University groups that study flight control need an unmanned aircraft that takes off and lands vertically, then flies on wings. It is a quad tilt-rotor: four rotors point up for hover and forward for cruise. The groups crash often, and write their own control laws, so they want a cheap airframe that can be repaired with hand tools and without soldering. The rotors must keep to one common angle, or the control laws become meaningless. If hover power runs short, the aircraft must be able to land rolling, with its rotors forward.

It flies on dry days, is carried through the one-metre gate of a flight cage and stands on a laboratory shelf. It takes the autopilot that the groups already use. They change batteries between flights without tools.

The maker is a small model-aircraft works. Assembly is by hand at benches, nobody there laminates composites, and tooling must pay for itself over 3,000 aircraft.

| Target or limit | Value |
|---|---|
| Yearly volume | 1,000 |
| Length; width over turning blades; height | at most 1,100; 1,000; 400 mm |
| Mass ready to fly, without payload | 1,400 g |
| Payload | 100 g |
| Supply | 11.1 V lithium battery |
| Hover power | 250 W |
| Hover time | at least 5 min |
| Flight on the wings | at 16 m/s |
| Rotor tilt | 90° within 3 s |
| Difference between rotor angles | at most 3° |
| Touchdown | 1 m/s |
| Blades above ground, rotors forward | at least 40 mm |
| Autopilot to be carried | 82 × 50 × 16 mm, 38 g |
| Cost at the works | about €400 |

**Design reasoning**

**What the aircraft must lift**

The bought units alone come to about 0.7 kg, so 1,400 g leaves little for structure. I size the loads for 1.8 kg with payload and wiring, so that an overweight build still flies. That is 17.7 N in hover.

The battery has to sit in the nose for stability in cruise. This puts the weight at about x = 610 mm from the tail (estimate). With the shafts at x = 758 and 396, the front rotors carry (610 − 396) / 362 = 59%, or 5.2 N each, and the rear ones 3.6 N.

Ideal hover power for 203 mm propellers is 2 × (5.2^1.5 + 3.6^1.5) / √(2 × 1.225 × 0.0324) = 133 W. At 55% efficiency from battery to air that is 242 W, without the wash's push on the 76 mm of wing under each rotor, which adds about a fifth (estimate). Propellers of 152 mm would need about 320 W and lose.

**Four corners, two wings, one angle**

| Choice | Taken | Weighed | Why it loses |
|---|---|---|---|
| Rotor supports | a wing at each rotor pair | one wing with fore-and-aft booms | with only the front rotors pushing, 9 N at 181 mm twists each wing half by 1.6 N m, and no straight shaft inside the wing reaches the pivots |
| Tilt | one servo, two cross shafts, one link | four servos | one that fails leaves its rotor at its own angle; more to buy and trim |
| Body | plywood box inside a foam skin | foam skin alone | its back is open for wings and hatch, so it has little torsional stiffness |
| Wings | hollow, 3 mm skin | solid | 3.9 litres at 150 g/l is 580 g |

The wings have 0.21 m² together. At 16 m/s they need a lift coefficient of 17.7 / (157 × 0.21) = 0.54. The front one carries about 64% on 0.081 m², so it needs about 0.9. The rear wing is the larger, which brings the neutral point to about x = 590, behind the weight (estimate). Both wings sit at the shoulder. With the rotors forward, the blade tips are then 170 − 101.5 = 68 mm above the ground.

**Turning four nacelles together**

I allow 0.4 N m a nacelle for air loads during conversion, 1.6 N m in all; this is to be tested. The servo stalls at 3.2 N m. Its 20 mm arm drives a 22 mm rocker, which would give 3.5 N m at half tilt. I count on 3 N m at most, and 2.2 N m for seconds. An equal rocker on the rear shaft and a lengthwise link make a parallelogram. Threaded studs in the link set the rear nacelles to the front ones.

At half tilt the servo can put 3.2 / 0.020 = 160 N into the rod. At the cruise end its lever is only 10.5 mm, and the force about 300 N. It therefore stands against a plywood former that takes the pull.

Each shaft is an 8 × 6 mm aluminium tube. Over the 340 mm to a rear nacelle, 0.4 N m twists it by 400 × 340 / (26,900 × 275) = 0.018 rad, or 1.1°, and the slot for the motor leads adds to this. A carbon tube with lengthwise fibres has about a fifth of the shear stiffness, and costs more.

The shafts run in acetal bushes inside 12 × 10 mm carbon spars. Full front thrust bends a spar by 9 N × 248 mm = 2.2 N m, or 25 MPa, at the end of its sleeve. One thread-forming M3 cross screw holds each nacelle, without play. It ends 1 mm inside the bore, short of the leads.

**Thrust and steering**

The front motors give 9 N each and the rear ones 5.2 N, 28.4 N in all, or 1.6 times the weight. The rear pair has the smaller reserve, 5.2 / 3.6 = 1.4 before the wash. Diagonal rotors turn the same way. Their directions are chosen so that the body's twist adds to a yaw command.

In cruise two elevons on the rear wing give pitch and roll. I estimate 0.02 N m of hinge moment at 16 m/s, against servos that stall at 0.22 N m.

**A stiff spine in a soft skin**

Keel, avionics tray and two rails, all 1.5 mm plywood, close a box 60 × 21 mm between the wings. Its stiffness is about 700 MPa × 50,000 mm⁴ / 362 mm = 97 N m/rad. A yaw command of 1 N a rotor applies up to 0.7 N m and twists it by 0.4°.

**Landing on wire**

At 1 m/s the aircraft brings 0.9 J. About 65% goes to the main legs, 0.29 J each. A 3 mm wire leg has about 3 N/mm, so it sees 42 N and gives 14 mm. Where the wire bends down from its block the lever is 71 mm, and the stress is 42 × 71 / 2.65 = 1,125 MPa. That calls for spring steel, and inside the 6 mm bend it is about 1,380 MPa. Whether the wire yields there has to be worked out, as has the nose leg, which takes 0.3 J with little spring.

**What each family is made of**

| Pieces | Material | Process, and what it asks |
|---|---|---|
| Fuselage halves, wings, panels, fin, elevons, hatch, canopy | foam | moulded from a weighed charge; hollows open one way |
| Nacelle shells, scoops | PA6 | injection moulded; 0.8 mm walls, draft |
| Motor carriers, centre supports, gear blocks | PA6-GF30 | injection moulded; cored bosses; carrier bores reamed in line |
| Rails, keel, gear doubler, formers, bulkheads, trays, servo plate, decks | plywood | laser-cut, no moulds; tabs or ears locate all but the doubler |
| Cross shafts | aluminium 7075-T6 | sawn, chamfered, slotted, drilled |
| Rockers; gear straps | aluminium 6061-T6; 5052-H32 | laser-cut; rocker bores reamed |
| Bushes | acetal | turned and reamed in one set-up |
| Legs | stainless spring steel 301 | bent wire |
| Glazing | PET | die-cut |
| Power board | FR4 | etched and populated |

One scoop and one carrier serve all four nacelles, which spreads their moulds over 4,000 pieces a year.

Motors, controllers, servos, propellers, spars, ball links, hinges, wheels, avionics and the 2,600 mAh battery are bought.

**Leads through a moving joint**

The tilt is only a quarter turn, so slack in the leads is enough and slip rings are not needed. Two power leads and a signal pair enter each half shaft by a 5.5 × 11 mm slot and leave at its open end, both lined with rubber. Small plugs at the controller pass slot and bore, so a nacelle comes off without cutting a lead. Three more on the controller's lower end part the phase leads; soldered, these would tie each motor to its controller and call for an iron after a crash. Plugs and bends take 15 of the 23 mm that are free below the controller. Two phase plugs changed over reverse a motor, so the manual has its turning sense checked with the propeller off. The satellite receiver and its compass sit in the tail, away from magnets and motor leads.

**Assembly and repair**

1. Glue the frame, close the fuselage halves over it and screw in the tilt servo from above.
2. Build both wings with shafts and link as one unit. Lower it onto the decks, fit eight screws and join the rod to the servo arm.
3. Fit nacelles, elevons, legs, battery and covers. Propellers go on last.

The hatch between the wings lets them lift out with their link. Magnets hold hatch and canopy, so a battery change needs no tool.

**Check against the brief**

| Target | Verdict |
|---|---|
| Length, width, height | met: 1,000, 883, 353 mm against 1,100, 1,000, 400 |
| 1,400 g | missed: about 1.6 kg estimated, before wiring |
| 100 g payload | to be tested; included in the 1.8 kg |
| 11.1 V | met: three cells |
| 250 W hover | missed at 1.8 kg: about 290 W with the wash (estimate); lighter foam, at 1.5 kg with payload, would bring about 220 W |
| 5 min hover | missed at 1.8 kg: 80% of 2.6 Ah at 26 A gives 4.8 min (estimate); about 6 min at 1.5 kg |
| 16 m/s | to be tested, once the front wing's margin to stall is worked out |
| 90° in 3 s | to be tested; commanded at 45°/s, 2 s |
| 3° between rotors | to be tested; opposed loads part the rear nacelles by 2.1°, and the share of slots and ball play must be worked out |
| 1 m/s touchdown; rolling landing | to be tested, after the sums for bend and nose leg |
| 40 mm under blades | met on level wheels: 68 mm standing, 54 mm with both main legs sprung; to be tested for a landing on one wheel |
| Autopilot | met: on damping pads near the balance point |
| Repair without soldering | met for wings, nacelles, motors and controllers, which all unplug; hand tools alone don't free the elevon servos |
| Battery change without tools | met: magnets, strap and plug |
| Dry-weather use | met; nothing is sealed |
| €400 at 1,000 a year | not costed, nor whether 21 moulded shapes pay over 3,000 aircraft: both need quotes; one tilt servo, shared moulds, untooled plywood and aluminium shafts serve it |

These weak spots stay open:

- Moulded foam at 150 g/l and aluminium shafts cost the mass target. The foam must be moulded lighter: the wired aircraft comes to about 1.7 kg, and 300 g off the 416 g in 2.78 litres of foam leaves 42 g/l. Whether 3 mm wing skins fill at that density, and are still stiff enough, has to be tested.
- Little but rotor drag steers yaw in hover, so a side wind above about 3 m/s (estimate) turns the nose. The buyer has to say what wind it must hover in; more needs canted rotors.
- One servo keeps the angles equal, but its failure stops all tilt. No brake holds the angle without power. The manual keeps people out from under the flight path, and has the pilot cut the motors by radio if the nacelles swing. A brake must be added, unless the buyer agrees to do without.
- Elevon servos are glued in, and must get screws. The belly has no hatch; the buyer is to be asked if it needs one.

The model that follows still has the heavy foam and the glued servos, which hold up its release.

design.py (build123d, millimetres) builds the pieces and their assembly, and ends with product, the parts list, where each made piece names the folder of its shop programs. Its other words: bodies: what moves as one, the first standing still; joins: how the copies of a body hold; joints: a tree, each at 0 in the pose drawn; loops: pins that close a linkage; cables: drawn only; order: each copy with the way it comes from, and how far; show: about six seconds of the product at work; yearly: how many are made in a year; spec: the ratings, loads, sizes and flows of such a product; drives: what moves each axis; tools: tool points with their payload; balances: it walks, flies, swims or balances. Part 1 of 3:

FILE: design.py
"""Quad tilt-rotor aircraft: foam airframe, tandem wings, four wingtip nacelles that one servo tilts.

X runs forward from the fin's tip, Y to the aircraft's left, Z up from the wheels. A side is RIGHT (-Y) or LEFT (+Y).
"""

from bisect import bisect
from functools import cache
from itertools import accumulate
from math import acos, atan2, copysign, cos, degrees, dist, hypot, pi, radians, sin, sqrt, tan

from build123d import *


RIGHT, LEFT = -1, 1
SIDES = (RIGHT, LEFT)
DRAFT = 0.6  # bosses, ribs and cores of the injection mouldings
SKIN_DRAFT = 1.5
EDGE_BREAK = 0.3
BASE = (Align.CENTER, Align.CENTER, Align.MIN)
TOP = (Align.CENTER, Align.CENTER, Align.MAX)

# Axes
FRONT_X, REAR_X, PIVOT_Z = 758, 396, 170
SHAFTS_X = (FRONT_X, REAR_X)
TIPS_Y = {FRONT_X: 275, REAR_X: 315}  # the longer rear wing brings the neutral point behind the weight
NACELLE_OUT = 25  # from a wing's tip to its rotor's axis
LEAN = 5
TILT_TRAVEL = 90

# Fuselage. Rows: x, belly, back, half width
FUSELAGE = [
    (58, 152, 172, 3), (74, 148, 173, 5), (100, 141, 175, 10), (150, 130, 178, 19), (200, 119, 180, 28),
    (255, 108, 182, 36), (310, 100, 184, 43), (400, 86, 184, 51), (480, 78, 184, 54), (560, 74, 184, 55),
    (660, 71, 184, 55), (760, 71, 184, 54), (810, 72, 180, 51), (857, 74, 168, 46), (911, 79, 147, 35),
    (965, 89, 125, 19), (988, 97, 115, 10), (997, 102, 110, 4),
]
FULLNESS = 2.6  # of the sections: 2 is an ellipse
FOAM_WALL = 3.7
CABIN = (150, 965)  # the hollow length
SEAT_Z = 155  # the wings' centre blocks sit here
WINDOW_X, WINDOW_PITCH, WINDOWS, WINDOW_Z = 502, 34, 5, 140
WINDOW_W, WINDOW_H, WINDOW_R = 20, 24, 7
GLAZING_Y, GLAZING_L, GLAZING_H, GLAZING_R, GLAZING_T = 46, 164, 29, 4, 0.3  # one tinted strip behind each row of windows
GAP = 0.4  # round hatches and wing blocks
HATCH_Z, HATCH_X = 164, (444, 600)  # service hatch from wing to wing, so that both lift out with their link
BLOCKS_X = {FRONT_X: (HATCH_X[1] + GAP, 790), REAR_X: (253, HATCH_X[0] - GAP)}  # where each wing carries the fuselage's back
CANOPY_Z, CANOPY_END = 118, BLOCKS_X[FRONT_X][1] + GAP  # it reaches back to the wing, over the tilt servo
CANOPY = [(832, CANOPY_Z), (898, CANOPY_Z), (940, 190), (CANOPY_END - 1.2, 190), (CANOPY_END, SEAT_Z), (819, SEAT_Z)]
LEDGE_L, LEDGE_W, LEDGE_T = 12, 20, 4.5  # each cover rests on two ledges with a magnet in each
LIP_T, LIP_H, FINGER_D, FINGER_X = 4, 3.5, 22, 470  # the hatch's lips straddle its ledges, and it has a finger hole
MAGNET_D, MAGNET_T = 6, 2
CANOPY_MAGNET_X, CANOPY_MAGNET_Y = 852, 36
MAGNETS = {
    "hatch": [(HATCH_X[0] + LEDGE_L / 2, 0), (HATCH_X[1] - LEDGE_L / 2, 0)],
    "canopy": [(CANOPY_MAGNET_X, side * CANOPY_MAGNET_Y) for side in SIDES],
}
GLUE = 0.05
PITOT_D, PITOT_X, PITOT_Z = 4, (965, 1000), 106  # stands 3 out of the nose
BUTTON_X, BUTTON_Z, BUTTON_Y, BUTTON_D = 812, 122, 49.5, 8  # arming button in the nose's left flank, clear of the rotors

# Fin: z, leading edge, trailing edge, thickness
FIN_ROOT, FIN_TIP = (170, 264, 67, 9), (353, 75, 1, 5.5)
FIN_CORNER = 26
FIN_ROD_D, FIN_ROD_L, FIN_ROD_AT = 2, 190, 0.35  # carbon rod at this share of the chord

# Wings, about their tilt shafts. Sections: leading edge x, z, trailing edge x, z, rise above and below the chord
ROOT_Y = 40
WINGS = {
    FRONT_X: ((20, -1, -156, -8, 15.5, 10.5), (15, -1, -93, 4, 11.5, 10.7)),
    REAR_X: ((45, -2, -190, -7, 15.5, 10), (28, 0, -150, -5, 13, 9.2)),
}
TRAILING_T = 3
WING_SKIN = 3  # hollow, closed by a panel under each half; the rear panels have a window for the servo
PANEL_Y, PANEL_T = 52, 3.3
PANEL_CHORD = {FRONT_X: (0.03, 0.87), REAR_X: (0.03, 0.72)}
PANEL_LAP = 0.02
BAYS, RIB_T, BAY_MARGIN = 3, 3, 4

# Elevons. Their frame has Y along the hinge and X forward
HINGE_Z, HINGE_SWEEP = PIVOT_Z - 4, 6.4
HINGE_GAP, ELEVON_BEVEL, ELEVON_THROW = 0.8, 25, 20
HINGES_AT, HINGE_D, HINGE_L = (15, 140, 260), 2.4, 13
HORN_AT, HORN_HOLE, HORN_T = 32, (-12, -26), 1.6
HORN_FOOT = (-30, -8, -2)  # from x, to x, top
MICRO_X, MICRO_ARM = 72, 18  # elevon servo
MICRO_L, MICRO_T, MICRO_H = 23, 12, 24
MICRO_LUG, POCKET_WALL = 4, 6  # it is glued into a pocket that also takes its lugs
CLEVIS_L, CLEVIS_W, CLEVIS_PIN, CLEVIS_THREAD, PUSHROD_L = 18, 5, 1.6, 8, 60  # an M2 rod between two clevises sets neutral

# Tilt drive
SHAFT_D, SHAFT_BORE, SHAFT_PAST = 8, 6, 5  # it ends so far past the rotor's axis
SLIP_BORE, RUNNING_BORE = 8.03, 8.2  # a bush closes by nearly 0.1 when it is pressed in
SLOT_W, SLOT_L, SLOT_Y = 5.5, 11, 17  # the motor leads enter by a slot, and leave by the shaft's open end
GROMMET_T, GROMMET_LIP, END_GROMMET_L = 0.75, 0.7, 3
CROSS_D, CROSS_HOLE, CROSS_L = 3, 2.5, 10  # the cross screw forms its thread in carrier and tube, so a nacelle has no play; it stops short of the leads
SPAR_D, SPAR_BORE, SPAR_Y = 12, 10, 29
BUSH_L, BUSH_FLANGE, BUSH_D = 10, 1, 10.09
END_PLAY = 0.2  # the nacelles locate their shaft between the tip bushes
ARM_R, ARM_W, HUB_R = 22, 7, 7
ROCKER_T, PIN_D = 5, 2
BALL_W, BALL_D, BALL_SHANK, BALL_THREAD = 6, 5.5, 16, 8
LINK_Y = (ROCKER_T + BALL_W) / 2
LINK_D, LINK_BORE, STUD_L, STUD_FREE = 5, 3.05, 25, 3  # free thread at each end sets the rear nacelles to the front ones
SUPPORT_X, SUPPORT_Y, SUPPORT_Z, SUPPORT_WALL = 14, 26, (-8, 3), 2.6  # half the window, and the walls that stop the rocker 3 degrees past each end
SLEEVE_D, SLEEVE_Y, LIP_BORE = 15, 52, 9
FOOT_X, FOOT_Y, FOOT_D, FOOT_WELL, FOOT_FLOOR = 23, 23, 10.4, 7.8, 4.5  # flanged screws at 0.25 N m: 15 MPa on the nylon, 7 on the plywood
SERVO_X, SERVO_TOP_Z = 800, 141  # upright and across the body, with all its screws under the canopy
SERVO_L, SERVO_W, SERVO_H, SERVO_OFFSET = 40, 20, 38, 10  # standard servo case; its output stands off the middle
SERVO_HOLES, SERVO_LUG, SERVO_LUG_T = (48, 10), 12.5, 2.5  # the lugs' underside lies so far below the top
SERVO_ARM_R, SERVO_ARM_T = 20, 4
SPLINE_TEETH, SPLINE_D, SPLINE_ROOT, SPLINE_PLAY = 25, 5.9, 5.3, 0.02  # the 25T servo spline

# Nacelles, about the pivot with the rotor's axis along Z and the belly toward +X. Rows: z, back, belly, half width
NACELLE = [
    (-116, -10, 11, 6), (-93, -17.5, 19, 12), (-68, -24, 25.5, 17), (-48, -28, 28, 20.5), (-23, -31, 28, 23),
    (2, -30.5, 27, 23), (22, -28, 25.5, 22.5), (38, -25, 23, 21), (45, -22.5, 21, 19.5), (48, -20, 19, 17.5), (50, -16, 15.5, 14.5),
]
SHELL_WALL = 0.8
SHELL_SCREWS = ((-20, 28, 14), (-19, -32, 14), (9, -85, 9))  # x, z, depth of the pilot; on the wing's side
CHEEK_SCREWS_X, CHEEK_SCREWS_Z, SPIGOT_D = 6, 11, 4.2
# Belly scoop. Rows: z, half width, height above SCOOP_X
SCOOP_X = 8
SCOOP = [(-75, 12, 13), (-66, 15, 26), (-53, 17, 32), (-30, 18, 35), (-15, 18, 35), (-6, 17, 29), (17, 16, 27)]
SCOOP_RIM = [(23, -76), (21.6, -70), (19.9, -66), (19.9, -60), (21.3, -46), (22.2, -30), (22.2, -15), (23.2, -6), (22.9, 18)]  # x, z of a land in place of a feather edge
INTAKE_Z, INTAKE_W, INTAKE_L = -10.5, 18, 8  # the second intake, in the scoop's step
VENT_Z, VENT_HALF = (-50, -5), 8  # under the scoop
LUG_X, LUG_Z, LUG_W = (22, 27.4), -27, 5  # stands in the vent and takes the scoop's screw
CARRIER_Z, CARRIER_T, CARRIER_W, CARRIER_LEAD_IN = 21, 3, 24, 9.4
CHEEK_Y, CHEEK_T, WEB_T = 16.4, 4.4, 4
CROSS_SEAT, CROSS_BOSS, CROSS_CORE, CROSS_PILOT = -12, 6.4, 4, 2  # the cross screw's boss, cored from both ends to the shaft's axis
MOTOR_D, MOTOR_CROSS = 28, (16, 19)  # four M3 on the standard 16 x 19 cross
MOTORS_H = {FRONT_X: 27, REAR_X: 21}  # the front rotors carry three fifths of the weight
ESC_SIZE, ESC_Y, ESC_Z = (14, 5, 30), 15, -43
BULLET_D, BULLET_L, BULLET_X = 3.4, 6, 4.5  # the controller's plugs, which pass the shaft's slot and bore
PROP_Z, PROP_HUB_D, PROP_HUB_H, PROP_BORE, PROP_PITCH = 59, 12, 8, 5.1, 114
BLADE = [(3, 8, 4.2), (9, 9, 3.8), (18, 14, 3), (32, 19, 2.5), (48, 21, 2.1), (64, 20, 1.8), (80, 16.5, 1.5), (93, 12, 1.3), (101.5, 6, 1.1)]  # radius, chord, thickness
BLADE_Z, BLADE_EDGE, BLADE_STEEPEST, BLADE_PHASE = 3.3, 0.4, 28, 20
HANDS = (-1, 1, 1, -1)  # 1: anticlockwise from above. Front right and rear left turn clockwise, so the body's twist adds to a yaw command
SPINNER_D, SPINNER_L, SPINNER_THREAD, SPINNER_DRILL, TOMMY_Z, TOMMY_D = 9, 20, 8, 10.5, 14, 2.5

# Landing gear
WHEEL_D, WHEEL_W, RIM_D, RIM_W, WHEEL_BORE = 44, 14, 27, 11, 3.2
NOSE_WHEEL_X, MAIN_WHEEL_X, TRACK = 861, 476, 170
WIRE_D, WIRE_R = 3, 6
AXLE_COLLAR_D, AXLE_COLLAR_L, WHEEL_PLAY = 7, 4, 0.3
GEAR_L, GEAR_W, GEAR_H, GEAR_PLATE = 44, 24, 15, 4.5  # the slotted blocks
GEAR_SLOT, GEAR_STUB, GEAR_KNEE, GEAR_SCREWS = 2.5, 14, 20, 8.5
STRAP_L, STRAP_T = 22, 1.5
NOSE_FORK_Y, NOSE_FORK_Z = 17, (42, 55)
MAIN_DROP, MAIN_KNEE_Y = 32, 69  # a main leg's upright length bends evenly, and takes up most of a landing

# Plywood frame: keel, avionics tray and rails close a torsion box from wing to wing
PLY, RAIL_T, BOX_SKIN, TAB_L, TAB_PLAY = 2, 1.5, 1.5, 14, 0.15
RAIL_Y, RAIL_OUT = 28.5, 30
KEEL_Z, BOX_TOP, BOX_TABS = 95, 116, (456, 520, 580, 640, 690)
RAIL = [(364, 132), (422, KEEL_Z), (770, KEEL_Z), (794, 90), (876, 90), (876, 112), (864, 124), (830, 124), (792, 145), (722, 145), (706, BOX_TOP),
        (446, BOX_TOP), (430, 145), (364, 145)]
FORMER_AHEAD, BULKHEADS_X, EAR_Y, EAR_Z = 31, (492, 600), 36, (102, 110)
FORMER_WINDOW, PIGTAIL_NOTCH = (19, 125.5, 14, 17), (-15, 20, 10)  # y, z, width, height; y, width, height
DOUBLER_L, DOUBLER_T, DRIVER_HOLE = 28, 2, 5
NOSE_FLOOR_Z, NOSE_FLOOR_TABS, NOSE_FLOOR_TIP = 94, (812, 858), (925, 20)
NOSE_WINDOW_X, NOSE_WINDOW = 804, (18, 32)  # lightens the nose tray under the servo, where it carries nothing
DECK_Z, DECK_TABS, DECK_WINDOW = 139, (-18, 18), (24, 44)
SERVO_PLATE_T, SERVO_PLATE_L, SERVO_PILOT = 5, 25, 1.6
SERVO_PLAY, SERVO_NOTCH = (0.25, 1), (4, 2)  # beside the case and at its ends; the notch for its lead
BLIND_HOLE = 4

# Electrics
BATTERY, BATTERY_X, BELT_W, BELT_T, BATTERY_PADS = (112, 34, 26), 880, 20, 1, (832, 914)  # in the nose, for the balance in cruise
BOARD_L, BOARD_W, BOARD_T, BOARD_R, BOARD_X, BOARD_HOLES, SPACER_L = 70, 50, 1.6, 3, 535, (62, 42), 4
INLET_AT, XT30_AT = (19, 4), ((4, 19), (4, -19), (18, 19), (18, -19))  # the battery lead's pads and the motors' sockets on the board
INLET_PINS, XT30_PINS = (7.2, 3), (5, 1.8)  # pitch, hole
SERVO_SOCKET_AT, PILOT_SOCKET_AT = (-29, -8), (-30, 5)
XT60, XT30 = (28, 16, 8), (10.2, 5.2, 20)  # AMASS XT60 and XT30, mated
PILOT, PILOT_X, PAD_T, PAYLOAD_X = (82, 50, 16), 622, 4, 690
RECEIVER, RADIO, SIDE_UNITS_AT = (34, 20, 7), (42, 24, 10), (757, 109)
GPS, GPS_X, GPS_Z = (20, 20, 12), 285, 113  # with its compass in the tail, over 100 from all magnets and motor leads
AIRSPEED, AIRSPEED_X = (18, 18, 9), 837

# Worked out
NOSE_GEAR_AT = (NOSE_WHEEL_X - GEAR_KNEE, -GEAR_SLOT, NOSE_FLOOR_Z - GEAR_H)
MAIN_GEAR_AT = (MAIN_WHEEL_X, 0, KEEL_Z - GEAR_H)
ROTORS_Y = {wing: tip + NACELLE_OUT for wing, tip in TIPS_Y.items()}
FORMERS_X = [wing + FORMER_AHEAD for wing in SHAFTS_X]
BOX_X = (FORMERS_X[1] + RAIL_T / 2, FORMERS_X[0] - RAIL_T / 2)  # between the formers
NOSE_START = BOX_X[1] + RAIL_T
FOOT_Z = DECK_Z + PLY - PIVOT_Z
BOARD_Z, PILOT_Z = BOX_TOP + SPACER_L, BOX_TOP + PAD_T
BATTERY_Z = NOSE_FLOOR_Z + PLY + PAD_T
BATTERY_TOP = BATTERY_Z + BATTERY[2]
SERVO_PLATE_Z = SERVO_TOP_Z - SERVO_LUG - SERVO_PLATE_T
LINK_L, ROD_L = FRONT_X - REAR_X, SERVO_X - FRONT_X
LINK_TUBE_L = LINK_L - 2 * (BALL_SHANK + STUD_FREE)
ROCKER_ANGLE = TILT_TRAVEL / 2 - LEAN  # forward of plumb; the arms stand square to the links at half tilt
WINDOWS_X = [WINDOW_X + WINDOW_PITCH * (k - (WINDOWS - 1) / 2) for k in range(WINDOWS)]
MOTOR_HOLES = [(way * span / 2 * cos(turn), way * span / 2 * sin(turn)) for span, turn in zip(MOTOR_CROSS, (pi / 4, -pi / 4)) for way in (-1, 1)]
FEET = [(x, y) for x in (-FOOT_X, FOOT_X) for y in (-FOOT_Y, FOOT_Y)]


def lean(depth, angle=DRAFT):
    """What a drafted wall loses over a depth."""
    return depth * tan(radians(angle))


def across(y, way=1):
    """The plane at y that looks along way * Y; its own x is X, and its own y is -way * Z."""
    return Plane((0, y, 0), x_dir=(1, 0, 0), z_dir=(0, way, 0))


def slab(x, y, z):
    """The box between three pairs of coordinates."""
    low, high = zip(*(sorted(pair) for pair in (x, y, z)))
    return Solid.make_box(*(b - a for a, b in zip(low, high)), Plane(low))


def side_cut(outline, half=80):
    """An outline in X and Z, drawn right through the fuselage."""
    with BuildPart() as cut:
        with BuildSketch(Plane.XZ):
            Polygon(*outline, align=None)
        extrude(amount=half, both=True)
    return cut.part


# ---------------------------------------------------------------- lofted skins

def section(x, low, high, half, slope, side, mid):
    """A superellipse across X, from low to high and half to each side of 0, parted at mid; its flanks lean by slope, the draft."""
    centre, radius, edges = (low + high) / 2, (high - low) / 2, []
    for wide in (half - mid, -half - mid):
        lost = min(slope * abs(wide), 0.6 * radius)
        turns = [k * pi / 400 for k in range(401)]
        rise = [abs(sin(t)) ** (2 / FULLNESS) if 0 < k < 400 else 0 for k, t in enumerate(turns)]
        fine = [Vector(x, centre + (radius - lost * r) * copysign(abs(cos(t)) ** (2 / FULLNESS), cos(t)), mid + wide * r) for t, r in zip(turns, rise)]
        run = [0, *accumulate((b - a).length for a, b in zip(fine, fine[1:]))]
        spots = [(bisect(run, s := run[-1] * k / 12) - 1, s) for k in range(1, 12)]
        points = [fine[0], *(fine[i] + (fine[i + 1] - fine[i]) * ((s - run[i]) / (run[i + 1] - run[i])) for i, s in spots), fine[-1]]
        ways = [Vector(0, -lost, way * wide).normalized() * (run[-1] / 12) for way in (1, -1)]
        edges.append(Edge.make_spline(points, ways, parameters=list(range(13)), scale=False))
    return Wire([edges[side < 0], Edge.make_line((x, low, mid), (x, high, mid))] if side else edges)


def even(rows, count):
    """Rows at even steps, on curves that pass through the given ones and never overshoot them."""
    steps = [hypot(b[0] - a[0], max(abs(v - u) for u, v in zip(a[1:], b[1:]))) for a, b in zip(rows, rows[1:])]
    rates = [[(v - u) / h for u, v in zip(a, b)] for a, b, h in zip(rows, rows[1:], steps)]
    slopes = [rates[0], *([2 * p * q / (p + q) if p * q > 0 else 0 for p, q in zip(a, b)] for a, b in zip(rates, rates[1:])), rates[-1]]
    out = []
    for i in range(count):
        s, k = i * sum(steps) / (count - 1), 0
        while k < len(steps) - 1 and s > steps[k]:
            s, k = s - steps[k], k + 1
        t, h = s / steps[k], steps[k]
        out.append([(1 + 2 * t) * (1 - t) ** 2 * a + t * (1 - t) ** 2 * h * p + t * t * (3 - 2 * t) * b + t * t * (t - 1) * h * q
                    for a, b, p, q in zip(rows[k], rows[k + 1], slopes[k], slopes[k + 1])])
    return out


def body(rows, at, count, wall=0, side=0):
    """A smooth solid through rows, or with wall the room inside it, which runs 1 past its ends. side: one half only."""
    rows = even(rows, count)
    near = [(rows[max(k - 1, 0)], rows[min(k + 1, count - 1)]) for k in range(count)]
    steep = [[hypot(1, (b[i] - a[i]) / (b[0] - a[0])) for i in (1, 2, 3)] for a, b in near]
    if wall:
        rows = [[x, low + wall * s[0], high - wall * s[1], half - wall * s[2]] for (x, low, high, half), s in zip(rows, steep)]
        rows[0][0] -= 1
        rows[-1][0] += 1
    mid = -side if wall else 0
    return Solid.make_loft([at * section(*row, lean(max(s[:2]), SKIN_DRAFT), side, mid) for row, s in zip(rows, steep)])


@cache
def fuselage_skin(side=0):
    return body(FUSELAGE, Plane.XZ, 40, side=-side)


@cache
def fuselage_room(side=0):
    return body([row for row in FUSELAGE if CABIN[0] <= row[0] <= CABIN[1]], Plane.XZ, 32, FOAM_WALL, -side)


@cache
def nacelle_skin(side=0, wall=0):
    return body(NACELLE, Plane.ZX, 36, wall, side)


@cache
def scoop_skin(wall=0):
    rows = [(z, -half, half, high) for z, half, high in SCOOP]
    return body(rows, Plane((SCOOP_X, 0, 0), x_dir=(0, 0, 1), z_dir=(1, 0, 0)), 24, wall, 1)


def naca(share):
    """Thickness of a four-digit NACA section along its chord, 1 at the thickest."""
    return (0.2969 * sqrt(share) - 0.126 * share - 0.3516 * share**2 + 0.2843 * share**3 - 0.1036 * share**4) / 0.1


def foil_point(foil, share, face, inset=0):
    """x, z on the upper (1) or lower (-1) face of a wing section, or on its chord (0)."""
    nose_x, nose_z, tail_x, tail_z, above, below = foil
    rise = (above if face > 0 else below) * naca(share) + TRAILING_T / 2 * share - inset
    return nose_x + (tail_x - nose_x) * share, nose_z + (tail_z - nose_z) * share + face * rise


def foil_at(wing, y):
    share = max(abs(y) - ROOT_Y, 0) / (TIPS_Y[wing] - ROOT_Y)
    return [a + (b - a) * share for a, b in zip(*WINGS[wing])]


def foil_wire(foil, place):
    """A whole section: one curve from the trailing edge round the nose and back. place maps x, z into space."""
    steps = range(-14, 15)
    points = [place(*foil_point(foil, (k / 14) ** 2, copysign(1, k))) for k in steps]
    return Wire([Edge.make_spline(points, parameters=list(steps)), Edge.make_line(points[-1], points[0])])


def wing_layer(wing, span, shares, lower, upper):
    """The part of a wing between two stations, two shares of its chord and two surfaces, each (face, inset)."""
    wires, (first, last) = [], (sqrt(share) for share in shares)
    for y in span:
        rows = [[Vector(x, y, z) for x, z in (foil_point(foil_at(wing, y), (first + (last - first) * k / 8) ** 2, *face) for k in range(9))] for face in (lower, upper)]
        curves = [Edge.make_spline(row, parameters=list(range(9))) for row in (rows[0], rows[1][::-1])]
        wires.append(Wire([curves[0], Edge.make_line(rows[0][-1], rows[1][-1]), curves[1], Edge.make_line(rows[1][0], rows[0][0])]))
    return Solid.make_loft(wires, ruled=True)


@cache
def wing_skin(wing):
    stations = (-TIPS_Y[wing], -ROOT_Y, ROOT_Y, TIPS_Y[wing])
    return Solid.make_loft([foil_wire(foil_at(wing, y), lambda x, z: Vector(x, y, z)) for y in stations], ruled=True)


def fin_skin(grow=0):
    wires = []
    for z, nose, tail, thick in (FIN_ROOT, FIN_TIP):
        rise = (thick - 1) / 2 + grow
        wires.append(foil_wire((nose + grow, 0, tail - 50 * grow, 0, rise, rise), lambda x, y: Vector(x, y, z)))
    return Solid.make_loft(wires, ruled=True)


# ---------------------------------------------------------------- fuselage, hatches and fin
# Moulded foam. Each piece is its outer form less its hollow: the two faces of its mould.

def back_cut(span, level, ways=(-1, 1), grow=0):
    """The part of the fuselage's back that a hatch or wing block takes; its ends lean aft (-1) or forward (1)."""
    reach = 40
    start, end = span[0] - grow, span[1] + grow
    (low, high), slopes = (level, level + reach), [way * lean(reach, 2) for way in ways]
    return side_cut([(start, low), (end, low), (end + slopes[1], high), (start + slopes[0], high)])


def block_cut(wing, grow=0):
    """Its ends lean away from the service hatch and the canopy."""
    return back_cut(BLOCKS_X[wing], SEAT_Z, (1 if wing == FRONT_X else -1, -1), grow)


def canopy_cut(grow=0):
    return side_cut([(x + way * grow, z) for (x, z), way in zip(CANOPY, (-1, 1, 1, -1, -1, -1))])


LIDS = {"hatch": HATCH_Z, "canopy": CANOPY_Z}


def lid_region(lid, grow=0):
    return back_cut(HATCH_X, HATCH_Z, grow=3 * grow) if lid == "hatch" else canopy_cut(grow)


def magnet_pocket(x, y, level, way):
    return Solid.make_cylinder(MAGNET_D / 2 + GLUE, MAGNET_T + 1, Plane((x, y, level - way), x_dir=(0.6, 0.8, 0), z_dir=(0, 0, way)))


def trench(plane, radius, length):
    """A round-bottomed groove along the plane's normal that opens toward the plane's x."""
    with BuildPart() as groove:
        with BuildSketch(plane):
            with Locations((15, 0)):
                SlotCenterToCenter(30, 2 * radius)
        extrude(amount=length)
    return groove.part


def canopy_post(side, inner, z):
    """A ledge of the fuselage or a post of the canopy, from inner out into the wall."""
    return slab((CANOPY_MAGNET_X - LEDGE_L / 2, CANOPY_MAGNET_X + LEDGE_L / 2), (side * inner, side * 60), z)


def fuselage_form(side):
    """One half from outside, with the openings that the cavity forms."""
    (root_z, _, root_x, _), (tip_z, _, tip_x, _) = FIN_ROOT, FIN_TIP
    stern = lambda z: (root_x + (tip_x - root_x) * (z - root_z) / (tip_z - root_z), z)
    with BuildPart() as form:
        add(fuselage_skin(side))
        add(side_cut([(0, 130), stern(130), stern(190), (0, 190)]), mode=Mode.SUBTRACT)  # in line with the fin's trailing edge
        for wing in SHAFTS_X:
            add(block_cut(wing, GAP), mode=Mode.SUBTRACT)
        for lid in LIDS:
            add(lid_region(lid, GAP), mode=Mode.SUBTRACT)
        with BuildSketch(across(side * (GLAZING_Y - 2), side)):
            with Locations(*[(x, -side * WINDOW_Z) for x in WINDOWS_X]):
                RectangleRounded(WINDOW_W, WINDOW_H, WINDOW_R)
        extrude(amount=20, mode=Mode.SUBTRACT)
        if side == LEFT:
            with Locations(across(BUTTON_Y).location * Pos(BUTTON_X, -BUTTON_Z)):
                Cylinder(BUTTON_D / 2 + GLUE, 20, mode=Mode.SUBTRACT)
                Cylinder(BUTTON_D / 2 + 1.5, 10, align=BASE, mode=Mode.SUBTRACT)
    return form.part


def fuselage_hollow(side):
    """The cabin less its ribs, ledges and window pad, and the seats that open on the centre plane."""
    with BuildPart() as hollow:
        add(fuselage_room(side))
        for x in (*FORMERS_X, *BULKHEADS_X):  # a rib bears on the rail at each, and takes its ear
            add(slab((x - 5, x + 5), (side * RAIL_OUT, side * 60), (EAR_Z[0] - 4, EAR_Z[1] + 4)), mode=Mode.SUBTRACT)
            add(slab((x - RAIL_T / 2 - GLUE, x + RAIL_T / 2 + GLUE), (side * RAIL_Y, side * (EAR_Y + 0.5)), (EAR_Z[0] - GLUE, EAR_Z[1] + GLUE)))
        with Locations((WINDOW_X, side * (GLAZING_Y + 7), WINDOW_Z)):
            Box(GLAZING_L + 2, 14, GLAZING_H + 2, mode=Mode.SUBTRACT)
        add(canopy_post(side, RAIL_OUT, (CANOPY_Z - LEDGE_T - 0.5, CANOPY_Z + 0.5)), mode=Mode.SUBTRACT)
        add(trench(Plane((CANOPY_MAGNET_X, side * CANOPY_MAGNET_Y, CANOPY_Z - MAGNET_T), x_dir=(0, -side, 0), z_dir=(0, 0, 1)), MAGNET_D / 2 + GLUE, MAGNET_T + 1))
        add(slab((GPS_X - GPS[0] / 2, GPS_X + GPS[0] / 2), (-60, 60), (90, GPS_Z)), mode=Mode.SUBTRACT)  # the satellite receiver's shelf
        add(fin_skin(GLUE))
        add(Solid.make_cylinder(PITOT_D / 2 + GLUE, PITOT_X[1] - PITOT_X[0] + 5, Plane((PITOT_X[0] - 5, 0, PITOT_Z), x_dir=(0, 0.6, 0.8), z_dir=(1, 0, 0))))
        for (x, y, _), size in ((MAIN_GEAR_AT, (GEAR_W + 2, GEAR_L + 4)), (NOSE_GEAR_AT, (GEAR_L + 4, GEAR_W + 2))):
            with Locations((x, y, 60)):
                Box(*size, 35, align=BASE)
    return hollow.part


def make_fuselage(side):
    with BuildPart() as half:
        add(fuselage_form(side))
        add(fuselage_hollow(side), mode=Mode.SUBTRACT)
    return half.part


def lid_form(lid):
    with BuildPart() as form:
        add(fuselage_skin())
        add(lid_region(lid), mode=Mode.INTERSECT)
        if lid == "hatch":
            with BuildSketch(Plane.XY.offset(HATCH_Z)):
                with Locations(*[(x, side * (LEDGE_W / 2 + GAP + LIP_T / 2)) for x, _ in MAGNETS[lid] for side in SIDES]):
                    Rectangle(LEDGE_L - 4, LIP_T)
            extrude(amount=-LIP_H, taper=5)
    return form.part


def lid_hollow(lid):
    level = LIDS[lid]
    with BuildPart() as hollow:
        add(fuselage_room())
        if lid == "canopy":  # open at both ends; its posts carry the magnets and straddle the rails
            add(slab((CANOPY[3][0] - 5, CANOPY[2][0] + 5), (-60, 60), (level - 5, 200)), mode=Mode.INTERSECT)
            add([canopy_post(side, RAIL_OUT + GAP, (level - 10, 200)) for side in SIDES], mode=Mode.SUBTRACT)
        else:  # solid ends
            add(slab((HATCH_X[0] + LEDGE_L, HATCH_X[1] - LEDGE_L), (-60, 60), (level - 5, level + 40)), mode=Mode.INTERSECT)
            with Locations((FINGER_X, 0, level)):
                Cone(FINGER_D / 2 + lean(22, 2), FINGER_D / 2, 22, align=BASE)
        for x, y in MAGNETS[lid]:
            add(magnet_pocket(x, y, level, 1))
    return hollow.part


def make_lid(lid):
    with BuildPart() as piece:
        add(lid_form(lid))
        add(lid_hollow(lid), mode=Mode.SUBTRACT)
    return piece.part


def make_glazing():
    with BuildPart() as strip:
        with BuildSketch():
            RectangleRounded(GLAZING_L, GLAZING_H, GLAZING_R)
        extrude(amount=GLAZING_T)
    return strip.part


def fin_rod_plane():
    """Z runs up the rod from its lower end."""
    low, high = (Vector(nose + (tail - nose) * FIN_ROD_AT, 0, z) for z, nose, tail, _ in (FIN_ROOT, FIN_TIP))
    way = (high - low).normalized()
    return Plane(low + way * 4 + Vector(0, 1.5, 0), x_dir=(0, 1, 0), z_dir=way)


def make_fin():
    (root_z, root_nose, *_), (tip_z, tip_nose, *_) = FIN_ROOT, FIN_TIP
    nose = lambda z: root_nose + (tip_nose - root_nose) * (z - root_z) / (tip_z - root_z)
    with BuildPart() as fin:
        add(fin_skin())
        with BuildSketch(Plane.XZ) as outline:  # rounds the tip's leading corner, and clears the rear wing's block
            front = BLOCKS_X[REAR_X][0] - 1.5
            Polygon((-5, root_z - 1), (front, root_z - 1), (front, root_z + 30), (nose(tip_z - 40) + 2, tip_z - 40), (tip_nose + 0.5, tip_z - 0.5), (-5, tip_z - 0.5), align=None)
            fillet(outline.vertices().group_by(Axis.Y)[-1].sort_by(Axis.X)[-1], FIN_CORNER)
        extrude(amount=20, both=True, mode=Mode.INTERSECT)
        with BuildSketch(fin_rod_plane()):  # groove in the left face
            with Locations((5, 0)):
                SlotCenterToCenter(10, FIN_ROD_D + 2 * GLUE)
        extrude(amount=FIN_ROD_L, mode=Mode.SUBTRACT)
    return fin.part


# ---------------------------------------------------------------- wings and elevons

def hinge_frame(side):
    """An elevon's frame, about the rear tilt shaft: it starts at the root, and the elevon lies toward side * Y."""
    return Pos(BLOCKS_X[REAR_X][0] - HINGE_GAP - REAR_X, side * ROOT_Y, HINGE_Z - PIVOT_Z) * Rot(0, 0, -side * HINGE_SWEEP)


def hinge_groove(side, at, way):
    """Takes a hinge's shank in the wing (1) or the elevon (-1) from below."""
    return hinge_frame(side) * trench(Plane((0, side * at, 0), x_dir=(0, 0, -1), z_dir=(way, 0, 0)), HINGE_D / 2 + GLUE, HINGE_L + 0.5)


def hatch_ledge(wing, z=(HATCH_Z - LEDGE_T, HATCH_Z)):
    """On the end of the wing's block, and the pocket for its magnet."""
    x, way = (MAGNETS["hatch"][1][0] - wing, 1) if wing == FRONT_X else (MAGNETS["hatch"][0][0] - wing, -1)
    ledge = slab((x - way * LEDGE_L / 2, x + way * (LEDGE_L / 2 + 2)), (-LEDGE_W / 2, LEDGE_W / 2), [height - PIVOT_Z for height in z])
    return ledge, magnet_pocket(x, 0, HATCH_Z - PIVOT_Z, -1)


def wing_form(wing):
    """The wing from outside, with the fuselage's back over its middle, a ledge for the hatch and four wells for its screws."""
    with BuildPart() as block:
        add(fuselage_skin())
        add(block_cut(wing), mode=Mode.INTERSECT)
    with BuildPart() as form:
        add(wing_skin(wing))
        if wing == REAR_X:
            root, out = BLOCKS_X[wing][0] - wing + 0.1, TIPS_Y[wing] + 5
            tip = root + lean(out - ROOT_Y, HINGE_SWEEP)
            with BuildSketch():
                Polygon((-220, -out), (tip, -out), (root, -ROOT_Y + 1), (root, ROOT_Y - 1), (tip, out), (-220, out), align=None)
            extrude(amount=30, both=True, mode=Mode.SUBTRACT)
        add(Pos(-wing, 0, -PIVOT_Z) * block.part)
        ledge, pocket = hatch_ledge(wing)
        add(ledge)
        add(pocket, mode=Mode.SUBTRACT)
        with Locations(*FEET):
            Cylinder(FOOT_WELL / 2, 30, align=BASE, mode=Mode.SUBTRACT)
    return form.part


def servo_pocket(side):
    """The block in the rear wing's inner bay, and its pocket for the elevon servo's case, lugs and lead, which is open below."""
    middle, frame = MICRO_X + MICRO_T / 2 - MICRO_L / 2, hinge_frame(side)
    box = lambda half, start, end, z: slab((middle - half, middle + half), (side * (HORN_AT + start), side * (HORN_AT + end)), z)
    block = box(MICRO_L / 2 + POCKET_WALL + 1, 4.5, MICRO_H + 5, (-25, 25))
    with BuildPart() as pocket:
        add(box(MICRO_L / 2 + GLUE, 0, MICRO_H + 1 + GLUE, (-30, MICRO_T / 2)))
        add(box(MICRO_L / 2 + MICRO_LUG + GLUE, 8 - GLUE, 10 + GLUE, (-30, MICRO_T / 2)))
        add(slab((middle, middle + MICRO_L), (side * (HORN_AT + 18), side * (HORN_AT + 22)), (-30, 2)))
    return frame * block.cut(pocket.part)


def wing_hollows(wing):
    """All that the lower half of the mould forms: bays, rebates, pockets and grooves."""
    (first, last), tip = PANEL_CHORD[wing], TIPS_Y[wing]
    start, end = (x - wing for x in BLOCKS_X[wing])
    spanwise = lambda y: Plane((0, y, 0), x_dir=(0, 0, -1), z_dir=(0, 1, 0))
    with BuildPart() as centre:
        add(Pos(-wing, 0, -PIVOT_Z) * fuselage_room())
        add(slab((start + FOAM_WALL + 1, end - FOAM_WALL - 1), (-ROOT_Y + 1, ROOT_Y - 1), (-25, 20)), mode=Mode.INTERSECT)
    hollows = [centre.part, trench(spanwise(-tip - 1), SPAR_D / 2 + GLUE, 2 * tip + 2), trench(spanwise(-SLEEVE_Y - 1), SLEEVE_D / 2 + GLUE, 2 * SLEEVE_Y + 2)]
    half_x, half_y = FOOT_X + FOOT_D / 2 + 0.2, SUPPORT_Y + SUPPORT_WALL + 0.8
    hollows.append(slab((-half_x, half_x), (-half_y, half_y), (-25, SUPPORT_Z[1])))
    for wall, y in ((start, -LINK_Y), (end, LINK_Y)) if wing == FRONT_X else ((end, -LINK_Y),):  # notches for the link and the drive rod
        hollows.append(slab((wall - 6, wall + 6), (y - LINK_D - 1, y + LINK_D + 1), (-25, HATCH_Z - LEDGE_T - PIVOT_Z)))
    pitch = (tip - PANEL_Y - 2 * BAY_MARGIN + RIB_T) / BAYS
    for side in SIDES:
        hollows.append(wing_layer(wing, (side * PANEL_Y, side * (tip + 1)), (first, last), (-1, -8), (-1, PANEL_T)))
        for k in range(BAYS):
            inner = PANEL_Y + BAY_MARGIN + k * pitch
            with BuildPart() as bay:
                add(wing_layer(wing, (side * inner, side * (inner + pitch - RIB_T)), (first + PANEL_LAP, last - PANEL_LAP), (-1, 1), (1, WING_SKIN)))
                add(slab((-7, 7), (-tip, tip), (3.5, 20)), mode=Mode.SUBTRACT)  # the spar's bed
                if wing == REAR_X and k == 0:
                    add(servo_pocket(side), mode=Mode.SUBTRACT)
            hollows.append(bay.part)
        if wing == REAR_X:
            hollows += [hinge_groove(side, at, 1) for at in HINGES_AT]
            hollows.append(slab((-50, -45), (side * 30, side * (PANEL_Y + BAY_MARGIN + 2)), (-25, -2)))  # the servo's lead
    return hollows


def make_wing(wing):
    with BuildPart() as piece:
        add(wing_form(wing))
        for hollow in wing_hollows(wing):
            add(hollow, mode=Mode.SUBTRACT)
    return piece.part


def servo_window(side):
    """The elevon servo goes in and out through it, and its arm swings in it."""
    with BuildPart() as window:
        with BuildSketch(Plane.XY.offset(-30)):
            with Locations((MICRO_X - 4.5, side * (HORN_AT + 11.5))):
                RectangleRounded(MICRO_L + 12, MICRO_H + 5, 2)
        extrude(amount=30)
    return hinge_frame(side) * window.part


def make_panel(wing, side):
    first, last = PANEL_CHORD[wing]
    with BuildPart() as panel:
        add(wing_layer(wing, (side * (PANEL_Y + GAP), side * TIPS_Y[wing]), (first + 0.001, last - 0.001), (-1, 0), (-1, PANEL_T)))
        if wing == REAR_X:
            add(servo_window(side), mode=Mode.SUBTRACT)
    return panel.part


def elevon_form(side):
    """About the rear tilt shaft."""
    frame, back = hinge_frame(side), -HINGE_GAP
    with BuildPart() as elevon:
        add(wing_skin(REAR_X))
        with BuildSketch(Plane(frame * across(side * 2, side).location)):  # bevelled nose
            Polygon((back, -1), (back, 1), (back - lean(14, ELEVON_BEVEL), 15), (-70, 15), (-70, -15), (back - lean(14, ELEVON_BEVEL), -15), align=None)
        extrude(amount=TIPS_Y[REAR_X], mode=Mode.INTERSECT)
        add(slab((-220, 0), (-ROOT_Y - 3, ROOT_Y + 3), (-30, 30)), mode=Mode.SUBTRACT)
    return elevon.part


def elevon_hollows(side):
    """The hinges' grooves and the horn's pocket."""
    start, end, top = HORN_FOOT
    pocket = slab((start - GLUE, end + GLUE), (side * HORN_AT - 3 - GLUE, side * HORN_AT + 3 + GLUE), (top, -20))
    return [hinge_frame(side) * pocket, *(hinge_groove(side, at, -1) for at in HINGES_AT)]


def make_elevon(side):
    with BuildPart() as elevon:
        add(elevon_form(side))
        add(elevon_hollows(side), mode=Mode.SUBTRACT)
    return elevon.part


def make_horn():
    """In the elevon's frame; its foot is glued into a pocket."""
    start, end, top = HORN_FOOT
    with BuildPart() as horn:
        with BuildSketch(Plane.XZ):
            with Locations(((start + end) / 2, top - 1.5)):
                Rectangle(end - start - 6, 3)
            with Locations(HORN_HOLE):
                Circle(3.2)
            make_hull()
            with Locations(HORN_HOLE):
                Circle(CLEVIS_PIN / 2 + 0.05, mode=Mode.SUBTRACT)
        extrude(amount=HORN_T / 2, both=True)
        with Locations(((start + end) / 2, 0, top)):
            Box(end - start, 6, HORN_T, align=TOP)
    return horn.part


def bent_wire(corners, diameter, radius):
    with BuildPart() as wire:
        with BuildLine() as path:
            FilletPolyline(*corners, radius=radius)
        with BuildSketch(Plane(corners[0], z_dir=Vector(corners[1]) - Vector(corners[0]))):
            Circle(diameter / 2)
        sweep(path=path.wire())
    return wire.part


def make_clevis():
    """Its pin is a screw along Z with a lock nut; the rod goes in from +X."""
    with BuildPart() as clevis:
        with BuildSketch():
            with Locations((CLEVIS_L / 2, 0)):
                Rectangle(CLEVIS_L, CLEVIS_W - 0.6)
            Circle(CLEVIS_W / 2 - 0.3)
        extrude(amount=CLEVIS_W / 2, both=True)
        Box(CLEVIS_L, CLEVIS_W, HORN_T + 0.2, mode=Mode.SUBTRACT)
        Cylinder(CLEVIS_PIN / 2 + 0.05, CLEVIS_W, mode=Mode.SUBTRACT)
        with Locations(Plane.YZ.offset(CLEVIS_L)):
            Hole(1, CLEVIS_THREAD)
    return clevis.part


# ---------------------------------------------------------------- nacelles

def post(x, z, start, end, wide):
    """A drafted round along Y, of diameter wide at start."""
    length = abs(end - start)
    return Solid.make_cone(wide / 2, wide / 2 - lean(length), length, Plane((x, start, z), x_dir=(0.6, 0, 0.8), z_dir=(0, copysign(1, end - start), 0)))


CHEEK_FACE = CHEEK_Y - lean(CARRIER_Z - CHEEK_SCREWS_Z - 3)  # where the inner shell bears on the carrier


def scoop_lug():
    """Drafted both ways from the seam."""
    with BuildPart() as lug:
        for length in (-19, 19):
            with BuildSketch(Plane.XZ):
                with Locations((sum(LUG_X) / 2, LUG_Z)):
                    Rectangle(LUG_X[1] - LUG_X[0], LUG_W)
            extrude(amount=length, taper=DRAFT)
    return lug.part


def shell_form(facing, inner):
    """The half toward facing * Y from outside; the inner one has the screws' wells, and a boss round the shaft that runs on the tip bush."""
    tail, nose = NACELLE[0][0] + 0.5, NACELLE[-1][0] - 0.5
    with BuildPart() as form:
        add(nacelle_skin(facing))
        with BuildSketch(Plane.YZ):  # drafts both open ends
            ends = [(-facing, tail), (facing * 30, tail + lean(31, 1)), (facing * 30, nose - lean(31, 1)), (-facing, nose)]
            Polygon(*ends[::facing], align=None)
        extrude(amount=50, both=True, mode=Mode.INTERSECT)
        if inner:
            add(post(0, 0, facing * 20, facing * (NACELLE_OUT - BUSH_FLANGE - END_PLAY), SPAR_D))
            with Locations(across(facing * 21, facing)):
                Cylinder(SHAFT_D / 2 + 0.15, 10, mode=Mode.SUBTRACT)
            for x, z, _ in SHELL_SCREWS:
                add(post(x, z, facing * 25, facing * 2.4, 5.1), mode=Mode.SUBTRACT)
            for x in (-CHEEK_SCREWS_X, CHEEK_SCREWS_X):
                add(post(x, CHEEK_SCREWS_Z, facing * 25, facing * (CHEEK_FACE + 1.5), 4.9), mode=Mode.SUBTRACT)
            add(scoop_lug() & slab((0, 40), (-facing * LUG_W / 2, facing * 2), (-60, 0)))
        else:
            for x, z, _ in SHELL_SCREWS:  # the bosses stand past the seam as spigots
                add(post(x, z, facing * 1, -facing * 1, SPIGOT_D + 2 * lean(2)))
    return form.part


def shell_hollow(facing, inner):
    """The room less its bosses and ribs, with their holes and the vent under the scoop."""
    with BuildPart() as hollow:
        add(nacelle_skin(facing, SHELL_WALL))
        for x, z, depth in SHELL_SCREWS:
            if inner:
                add(post(x, z, facing * 25, 0, 7.1), mode=Mode.SUBTRACT)
                add(post(x, z, -facing * 0.5, facing * 1, SPIGOT_D + 0.25))  # takes the outer shell's spigot
                add(post(x, z, 0, facing * 2.4, 2.5))
            else:
                add(post(x, z, facing * 25, -facing * 1, SPIGOT_D + 2 * lean(26)), mode=Mode.SUBTRACT)
                add(post(x, z, -facing * 1, facing * depth, 1.8))
        if inner:
            for x in (-CHEEK_SCREWS_X, CHEEK_SCREWS_X):
                add(post(x, CHEEK_SCREWS_Z, facing * 25, facing * CHEEK_FACE, 6.9), mode=Mode.SUBTRACT)
                add(post(x, CHEEK_SCREWS_Z, facing * (CHEEK_FACE - 1), facing * (CHEEK_FACE + 1.5), 2.5))
            with BuildSketch(across(facing * 25, -facing)):  # two ribs carry the speed controller
                with Locations(*[(0, facing * (ESC_Z + way * 9)) for way in (-1, 1)]):
                    Rectangle(ESC_SIZE[0], 1.2)
            extrude(amount=25 - ESC_Y, taper=DRAFT, mode=Mode.SUBTRACT)
        with BuildSketch(across(-facing * 0.5, facing)):
            with Locations((26, -facing * sum(VENT_Z) / 2)):
                Rectangle(12, VENT_Z[1] - VENT_Z[0])
        extrude(amount=VENT_HALF + 0.5, taper=3)
        if inner:
            add(scoop_lug() & slab((0, 40), (-facing * 5, facing * 20), (-60, 0)), mode=Mode.SUBTRACT)
    return hollow.part


def make_shell(side, inner):
    facing = -side if inner else side
    with BuildPart() as shell:
        add(shell_form(facing, inner))
        add(shell_hollow(facing, inner), mode=Mode.SUBTRACT)
        if inner:  # the lug's pilot is drilled
            with Locations((sum(LUG_X) / 2, 0, LUG_Z)):
                Cylinder(0.85, LUG_X[1] - LUG_X[0] + 1, rotation=(0, 90, 0), mode=Mode.SUBTRACT)
    return shell.part


def under_rim():
    return side_cut([(-60, -160), (SCOOP_RIM[0][0], -160), *SCOOP_RIM, (SCOOP_RIM[-1][0], 90), (-60, 90)])


def scoop_post(start, diameter):
    """A drafted round from start outward, on the scoop's screw."""
    return Solid.make_cone(diameter / 2, diameter / 2 + lean(20), 20, Plane((start, 0, LUG_Z), x_dir=(0, 0.6, 0.8), z_dir=(1, 0, 0)))


SCOOP_SEAT = LUG_X[1] + 1.2


def scoop_form():
    mouth = SCOOP[-1][0] - 0.5
    with BuildPart() as form:
        add(scoop_skin())
        add(side_cut([(0, mouth), (50, mouth - lean(50, 3)), (50, mouth + 5), (0, mouth + 5)]), mode=Mode.SUBTRACT)
        add(under_rim(), mode=Mode.SUBTRACT)
        add(scoop_post(SCOOP_SEAT, 4.8), mode=Mode.SUBTRACT)
    return form.part


def scoop_hollow():
    """The duct, its second intake and the nacelle, less the post that stands on the lug."""
    with BuildPart() as hollow:
        add([scoop_skin(SHELL_WALL), nacelle_skin()])
        with BuildSketch(Plane.YZ.offset(LUG_X[1] + 4)):
            with Locations((0, INTAKE_Z)):
                SlotOverall(INTAKE_W, INTAKE_L)
        extrude(amount=14, taper=3)
        add(scoop_post(LUG_X[1], 4.8 + 2 * SHELL_WALL), mode=Mode.SUBTRACT)
        with Locations((LUG_X[1] - 1, 0, LUG_Z)):
            Cylinder(1.25, SCOOP_SEAT - LUG_X[1] + 1, rotation=(0, 90, 0), align=BASE)
    return hollow.part


def make_scoop():
    with BuildPart() as scoop:
        add(scoop_form())
        add(scoop_hollow(), mode=Mode.SUBTRACT)
    return scoop.part


def carrier_moulding():
    """A plate for the motor on a cheek toward -Y and a web in the middle, whose cored boss takes the cross screw."""
    under, depth = CARRIER_Z - CARRIER_T, CARRIER_Z - CARRIER_T + HUB_R + 1
    with BuildPart() as carrier:
        with BuildSketch(Plane.XY.offset(CARRIER_Z)):
            with Locations((0, -CHEEK_T / 2)):
                Rectangle(CARRIER_W, 2 * CHEEK_Y - CHEEK_T)
        extrude(amount=-(CARRIER_Z + HUB_R + 1), taper=DRAFT)
        with BuildSketch(Plane.XZ):
            Circle(HUB_R)
            with Locations((0, (under + CARRIER_Z) / 2)):
                Rectangle(CARRIER_W + 2, CARRIER_T)
            make_hull()
        extrude(amount=CHEEK_Y + 1, both=True, mode=Mode.INTERSECT)
        with BuildSketch(Plane.YZ):
            for start, end in ((CHEEK_T - CHEEK_Y, -WEB_T / 2), (WEB_T / 2, CHEEK_Y)):
                Polygon((start - lean(depth), under - depth), (end + lean(depth), under - depth), (end, under), (start, under), align=None)
        extrude(amount=CARRIER_W, both=True, mode=Mode.SUBTRACT)
        with Locations((0, 0, CROSS_SEAT)):
            Cone(CROSS_BOSS / 2, CROSS_BOSS / 2 + lean(under - CROSS_SEAT), under - CROSS_SEAT, align=BASE)
        Cone(CROSS_CORE / 2, CROSS_CORE / 2 + lean(CARRIER_Z), CARRIER_Z, align=BASE, mode=Mode.SUBTRACT)
        Cone(CROSS_PILOT / 2 + lean(-CROSS_SEAT), CROSS_PILOT / 2, -CROSS_SEAT, align=TOP, mode=Mode.SUBTRACT)
        with Locations(*[(x, y, CARRIER_Z) for x, y in MOTOR_HOLES]):
            Hole(1.7, CARRIER_T)
    return carrier.part


def make_carrier():
    with BuildPart() as carrier:
        add(carrier_moulding())
        with BuildSketch(Plane.XZ):
            Circle(SLIP_BORE / 2)
        extrude(amount=CHEEK_Y + 1, both=True, mode=Mode.SUBTRACT)
        with Locations(across(-CHEEK_Y, -1)):
            CounterSinkHole(SLIP_BORE / 2, CARRIER_LEAD_IN / 2, 1, 90)
        Cylinder(CROSS_HOLE / 2, -CROSS_SEAT, align=TOP, mode=Mode.SUBTRACT)
        with BuildSketch(Plane.XZ.offset(CHEEK_Y - CHEEK_T - 1)):  # pilots in the cheek
            with Locations((-CHEEK_SCREWS_X, CHEEK_SCREWS_Z), (CHEEK_SCREWS_X, CHEEK_SCREWS_Z)):
                Circle(0.9)
        extrude(amount=CHEEK_T + 2, mode=Mode.SUBTRACT)
    return carrier.part


def blade_edges(radius, chord, hand):
    """y, z of the leading and the trailing edge at a radius; hand 1 turns anticlockwise seen from above."""
    angle = min(atan2(PROP_PITCH, 2 * pi * radius), radians(BLADE_STEEPEST) * min(1, (radius - BLADE[0][0]) / 15))
    return [(hand * share * chord * cos(angle), BLADE_Z + share * chord * sin(angle)) for share in (0.45, -0.55)]


def blade(hand):
    wires = []
    for radius, chord, thick in BLADE:
        (y0, z0), (y1, z1) = blade_edges(radius, chord, hand)
        spot = lambda share, rise: Vector(radius, y0 + (y1 - y0) * share, z0 + (z1 - z0) * share + rise)
        upper, lower = ([spot(k / 4, way * (BLADE_EDGE / 2 + part * (thick - BLADE_EDGE) * swell)) for k, swell in enumerate((0, 0.9, 1, 0.62, 0))] for way, part in ((1, 0.8), (-1, 0.2)))
        wires.append(Wire([Edge.make_spline(upper, parameters=list(range(5))), Edge.make_line(upper[-1], lower[-1]),
                           Edge.make_spline(lower[::-1], parameters=list(range(5))), Edge.make_line(lower[0], upper[0])]))
    return Solid.make_loft(wires)


def make_propeller(hand):
    """8 x 4.5 inch, two blades."""
    with BuildPart() as propeller:
        with BuildSketch(Plane.XZ):
            radius = PROP_HUB_D / 2
            Polygon((0, 0), (radius - lean(BLADE_Z, 1), 0), (radius, BLADE_Z), (radius - lean(PROP_HUB_H - BLADE_Z, 1), PROP_HUB_H), (0, PROP_HUB_H), align=None)
        revolve(axis=Axis.Z)
        with PolarLocations(0, 2):
            add(blade(hand))
        Cylinder(PROP_BORE / 2, PROP_HUB_H, align=BASE, mode=Mode.SUBTRACT)
    return propeller.part


SPINNER_NOSE = [(SPINNER_D / 2, 6), (3.6, 13), (1, SPINNER_L)]  # radius, height: one arc

def make_spinner():
    with BuildPart() as spinner:
        with BuildSketch(Plane.XZ):
            with BuildLine():
                Polyline(SPINNER_NOSE[-1], (0, SPINNER_L), (0, 0), (SPINNER_D / 2, 0), SPINNER_NOSE[0])
                ThreePointArc(*SPINNER_NOSE)
            make_face()
        revolve(axis=Axis.Z)
        Cylinder(2.5, SPINNER_THREAD, align=BASE, mode=Mode.SUBTRACT)  # M5
        Cylinder(2.1, SPINNER_DRILL, align=BASE, mode=Mode.SUBTRACT)
        with Locations((0, 0, SPINNER_DRILL)):
            Cone(2.1, 0, lean(2.1, 31), align=BASE, mode=Mode.SUBTRACT)
        with Locations((0, 0, TOMMY_Z)):
            Cylinder(TOMMY_D / 2, SPINNER_D, rotation=(90, 0, 0), mode=Mode.SUBTRACT)
    return spinner.part


# ---------------------------------------------------------------- tilt drive

def make_shaft(wing):
    """Along Y, with its slots toward -Z, as its rocker points; the cross screws' holes are half the tilt away."""
    with BuildPart() as shaft:
        with BuildSketch(Plane.XZ):
            Circle(SHAFT_D / 2)
            Circle(SHAFT_BORE / 2, mode=Mode.SUBTRACT)
        extrude(amount=ROTORS_Y[wing] + SHAFT_PAST, both=True)
        chamfer(shaft.edges().filter_by(GeomType.CIRCLE).group_by(SortBy.RADIUS)[-1], EDGE_BREAK)
        with BuildSketch():
            with Locations(*[(0, side * SLOT_Y) for side in SIDES]):
                SlotOverall(SLOT_L, SLOT_W, rotation=90)
        extrude(amount=-SHAFT_D, mode=Mode.SUBTRACT)
        with Locations(*[Pos(0, side * ROTORS_Y[wing]) * Rot(0, TILT_TRAVEL / 2, 0) for side in SIDES]):
            Cylinder(CROSS_HOLE / 2, SHAFT_D, align=TOP, mode=Mode.SUBTRACT)
        Cylinder(PIN_D / 2, 2 * SHAFT_D, rotation=(0, 90, 0), mode=Mode.SUBTRACT)
    return shaft.part


def make_slot_grommet():
    """As it sits in a slot at the origin, with a lip outside the tube and one inside."""
    outer, inner = SHAFT_D / 2, SHAFT_BORE / 2
    with BuildPart() as grommet:
        with BuildSketch(Plane.XZ):
            Circle(outer + GROMMET_T)
            Circle(inner - GROMMET_T / 2, mode=Mode.SUBTRACT)
        extrude(amount=SLOT_L, both=True)
        with BuildSketch(Plane.XY.offset(-1)):
            SlotOverall(SLOT_L + 2 * GROMMET_LIP, SLOT_W + 2 * GROMMET_LIP, rotation=90)
            SlotOverall(SLOT_L - 2 * GROMMET_T, SLOT_W - 2 * GROMMET_T, rotation=90, mode=Mode.SUBTRACT)
        extrude(amount=-SHAFT_D, mode=Mode.INTERSECT)
        with BuildPart(mode=Mode.SUBTRACT):  # its groove
            Cylinder(outer, 2 * SLOT_L, rotation=(90, 0, 0))
            Cylinder(inner, 2 * SLOT_L, rotation=(90, 0, 0), mode=Mode.SUBTRACT)
            with BuildSketch():
                SlotOverall(SLOT_L, SLOT_W, rotation=90)
            extrude(amount=-SHAFT_D, mode=Mode.SUBTRACT)
    return grommet.part


def make_end_grommet():
    """Lines the shaft's open end, which is at z = 0; its flange passes the carrier's bore."""
    with BuildPart() as grommet:
        Cylinder(SHAFT_D / 2 - 0.2, 1, align=BASE)
        Cylinder(SHAFT_BORE / 2 + 0.05, END_GROMMET_L, align=TOP)
        Hole(SHAFT_BORE / 2 - 0.5)
    return grommet.part


def make_bush():
    """The flange's outer face is at z = 0."""
    with BuildPart() as bush:
        Cylinder(SPAR_D / 2, BUSH_FLANGE, align=BASE)
        Cylinder(BUSH_D / 2, BUSH_L, align=BASE)
        chamfer(bush.edges().sort_by(Axis.Z)[-1], EDGE_BREAK)
        Hole(RUNNING_BORE / 2)
        chamfer(bush.edges().filter_by(GeomType.CIRCLE).group_by(SortBy.RADIUS)[0], EDGE_BREAK)
    return bush.part


def lever(hub, length):
    """The outline of a rocker or servo arm, along X."""
    with BuildSketch() as outline:
        with Locations((length / 2, 0)):
            SlotCenterToCenter(length, ARM_W)
        Circle(hub)
        fillet(outline.vertices().filter_by(lambda v: 0 < v.X < hub and abs(v.Y) > 1), 2.5)
    return outline.sketch


def make_rocker():
    with BuildPart() as rocker:
        extrude(lever(HUB_R, ARM_R), ROCKER_T)
        Hole(SLIP_BORE / 2)
        chamfer(rocker.edges(Select.LAST).filter_by(GeomType.CIRCLE), EDGE_BREAK)
        with Locations((ARM_R, 0)):
            Hole(1.05)
        with Locations((0, 0, ROCKER_T / 2)):
            Cylinder(PIN_D / 2, 3 * HUB_R, rotation=(90, 0, 0), mode=Mode.SUBTRACT)
    return rocker.part


def spline_outline(play=0):
    """The 25-tooth servo spline."""
    return [(((SPLINE_ROOT if k % 2 else SPLINE_D) / 2 + play) * cos(k * pi / SPLINE_TEETH), ((SPLINE_ROOT if k % 2 else SPLINE_D) / 2 + play) * sin(k * pi / SPLINE_TEETH))
            for k in range(2 * SPLINE_TEETH)]


def make_servo_arm():
    with BuildPart() as arm:
        extrude(lever(HUB_R - 1, SERVO_ARM_R), SERVO_ARM_T)
        with BuildSketch():
            Polygon(*spline_outline(SPLINE_PLAY), align=None)
            with Locations((SERVO_ARM_R, 0)):
                Circle(1)  # M2
        extrude(amount=SERVO_ARM_T, mode=Mode.SUBTRACT)
    return arm.part


def socket_core(side, past=0):
    """The drafted socket for a spar; the lip at its bottom stops the spar and shuts in its bush."""
    start, end = SLEEVE_Y + past, SPAR_Y - BUSH_FLANGE
    return post(0, 0, side * start, side * end, SPAR_D + 2 * GLUE + 2 * lean(start - end)).fuse(post(0, 0, side * end, side * (SUPPORT_Y - 1), LIP_BORE))


def make_support():
    """A frame round the rocker, with a socket for each spar and four hollow feet; it parts at the shaft's height."""
    with BuildPart() as support:
        for height in SUPPORT_Z:
            with BuildSketch():
                Rectangle(2 * (SUPPORT_X + SUPPORT_WALL), 2 * (SUPPORT_Y + SUPPORT_WALL + 0.6))
            extrude(amount=height, taper=DRAFT)
            with BuildSketch():  # webs to the feet
                with Locations((0, -FOOT_Y), (0, FOOT_Y)):
                    Rectangle(2 * FOOT_X, 2.6)
            extrude(amount=height, taper=DRAFT)
        for height in (FOOT_Z, SUPPORT_Z[1]):
            with BuildSketch():
                with Locations(*FEET):
                    Circle(FOOT_D / 2)
            extrude(amount=height, taper=DRAFT)
        for side in SIDES:
            with Locations(across(side * (SUPPORT_Y - 1), side)):
                Cylinder(SLEEVE_D / 2, SLEEVE_Y - SUPPORT_Y + 1, align=BASE)
        for height in (SUPPORT_Z[0] - 1, SLEEVE_D / 2 + 1):
            with BuildSketch(Plane.XY.offset(height)):
                Rectangle(2 * (SUPPORT_X + lean(abs(height))), 2 * (SUPPORT_Y + lean(abs(height))))
            extrude(amount=-height, taper=DRAFT, mode=Mode.SUBTRACT)
        for side in SIDES:
            add(socket_core(side), mode=Mode.SUBTRACT)
        depth = SUPPORT_Z[1] - FOOT_Z - FOOT_FLOOR
        with Locations(*[(x, y, SUPPORT_Z[1]) for x, y in FEET]):
            Cone(FOOT_WELL / 2 - lean(depth), FOOT_WELL / 2, depth, align=TOP, mode=Mode.SUBTRACT)
            Hole(1.7)
        with Locations(*[(x, y, FOOT_Z) for x, y in FEET]):  # the blind nuts' barrels locate the wing
            Cylinder(BLIND_HOLE / 2 + 0.2, FOOT_FLOOR / 2, align=BASE, mode=Mode.SUBTRACT)
    return support.part
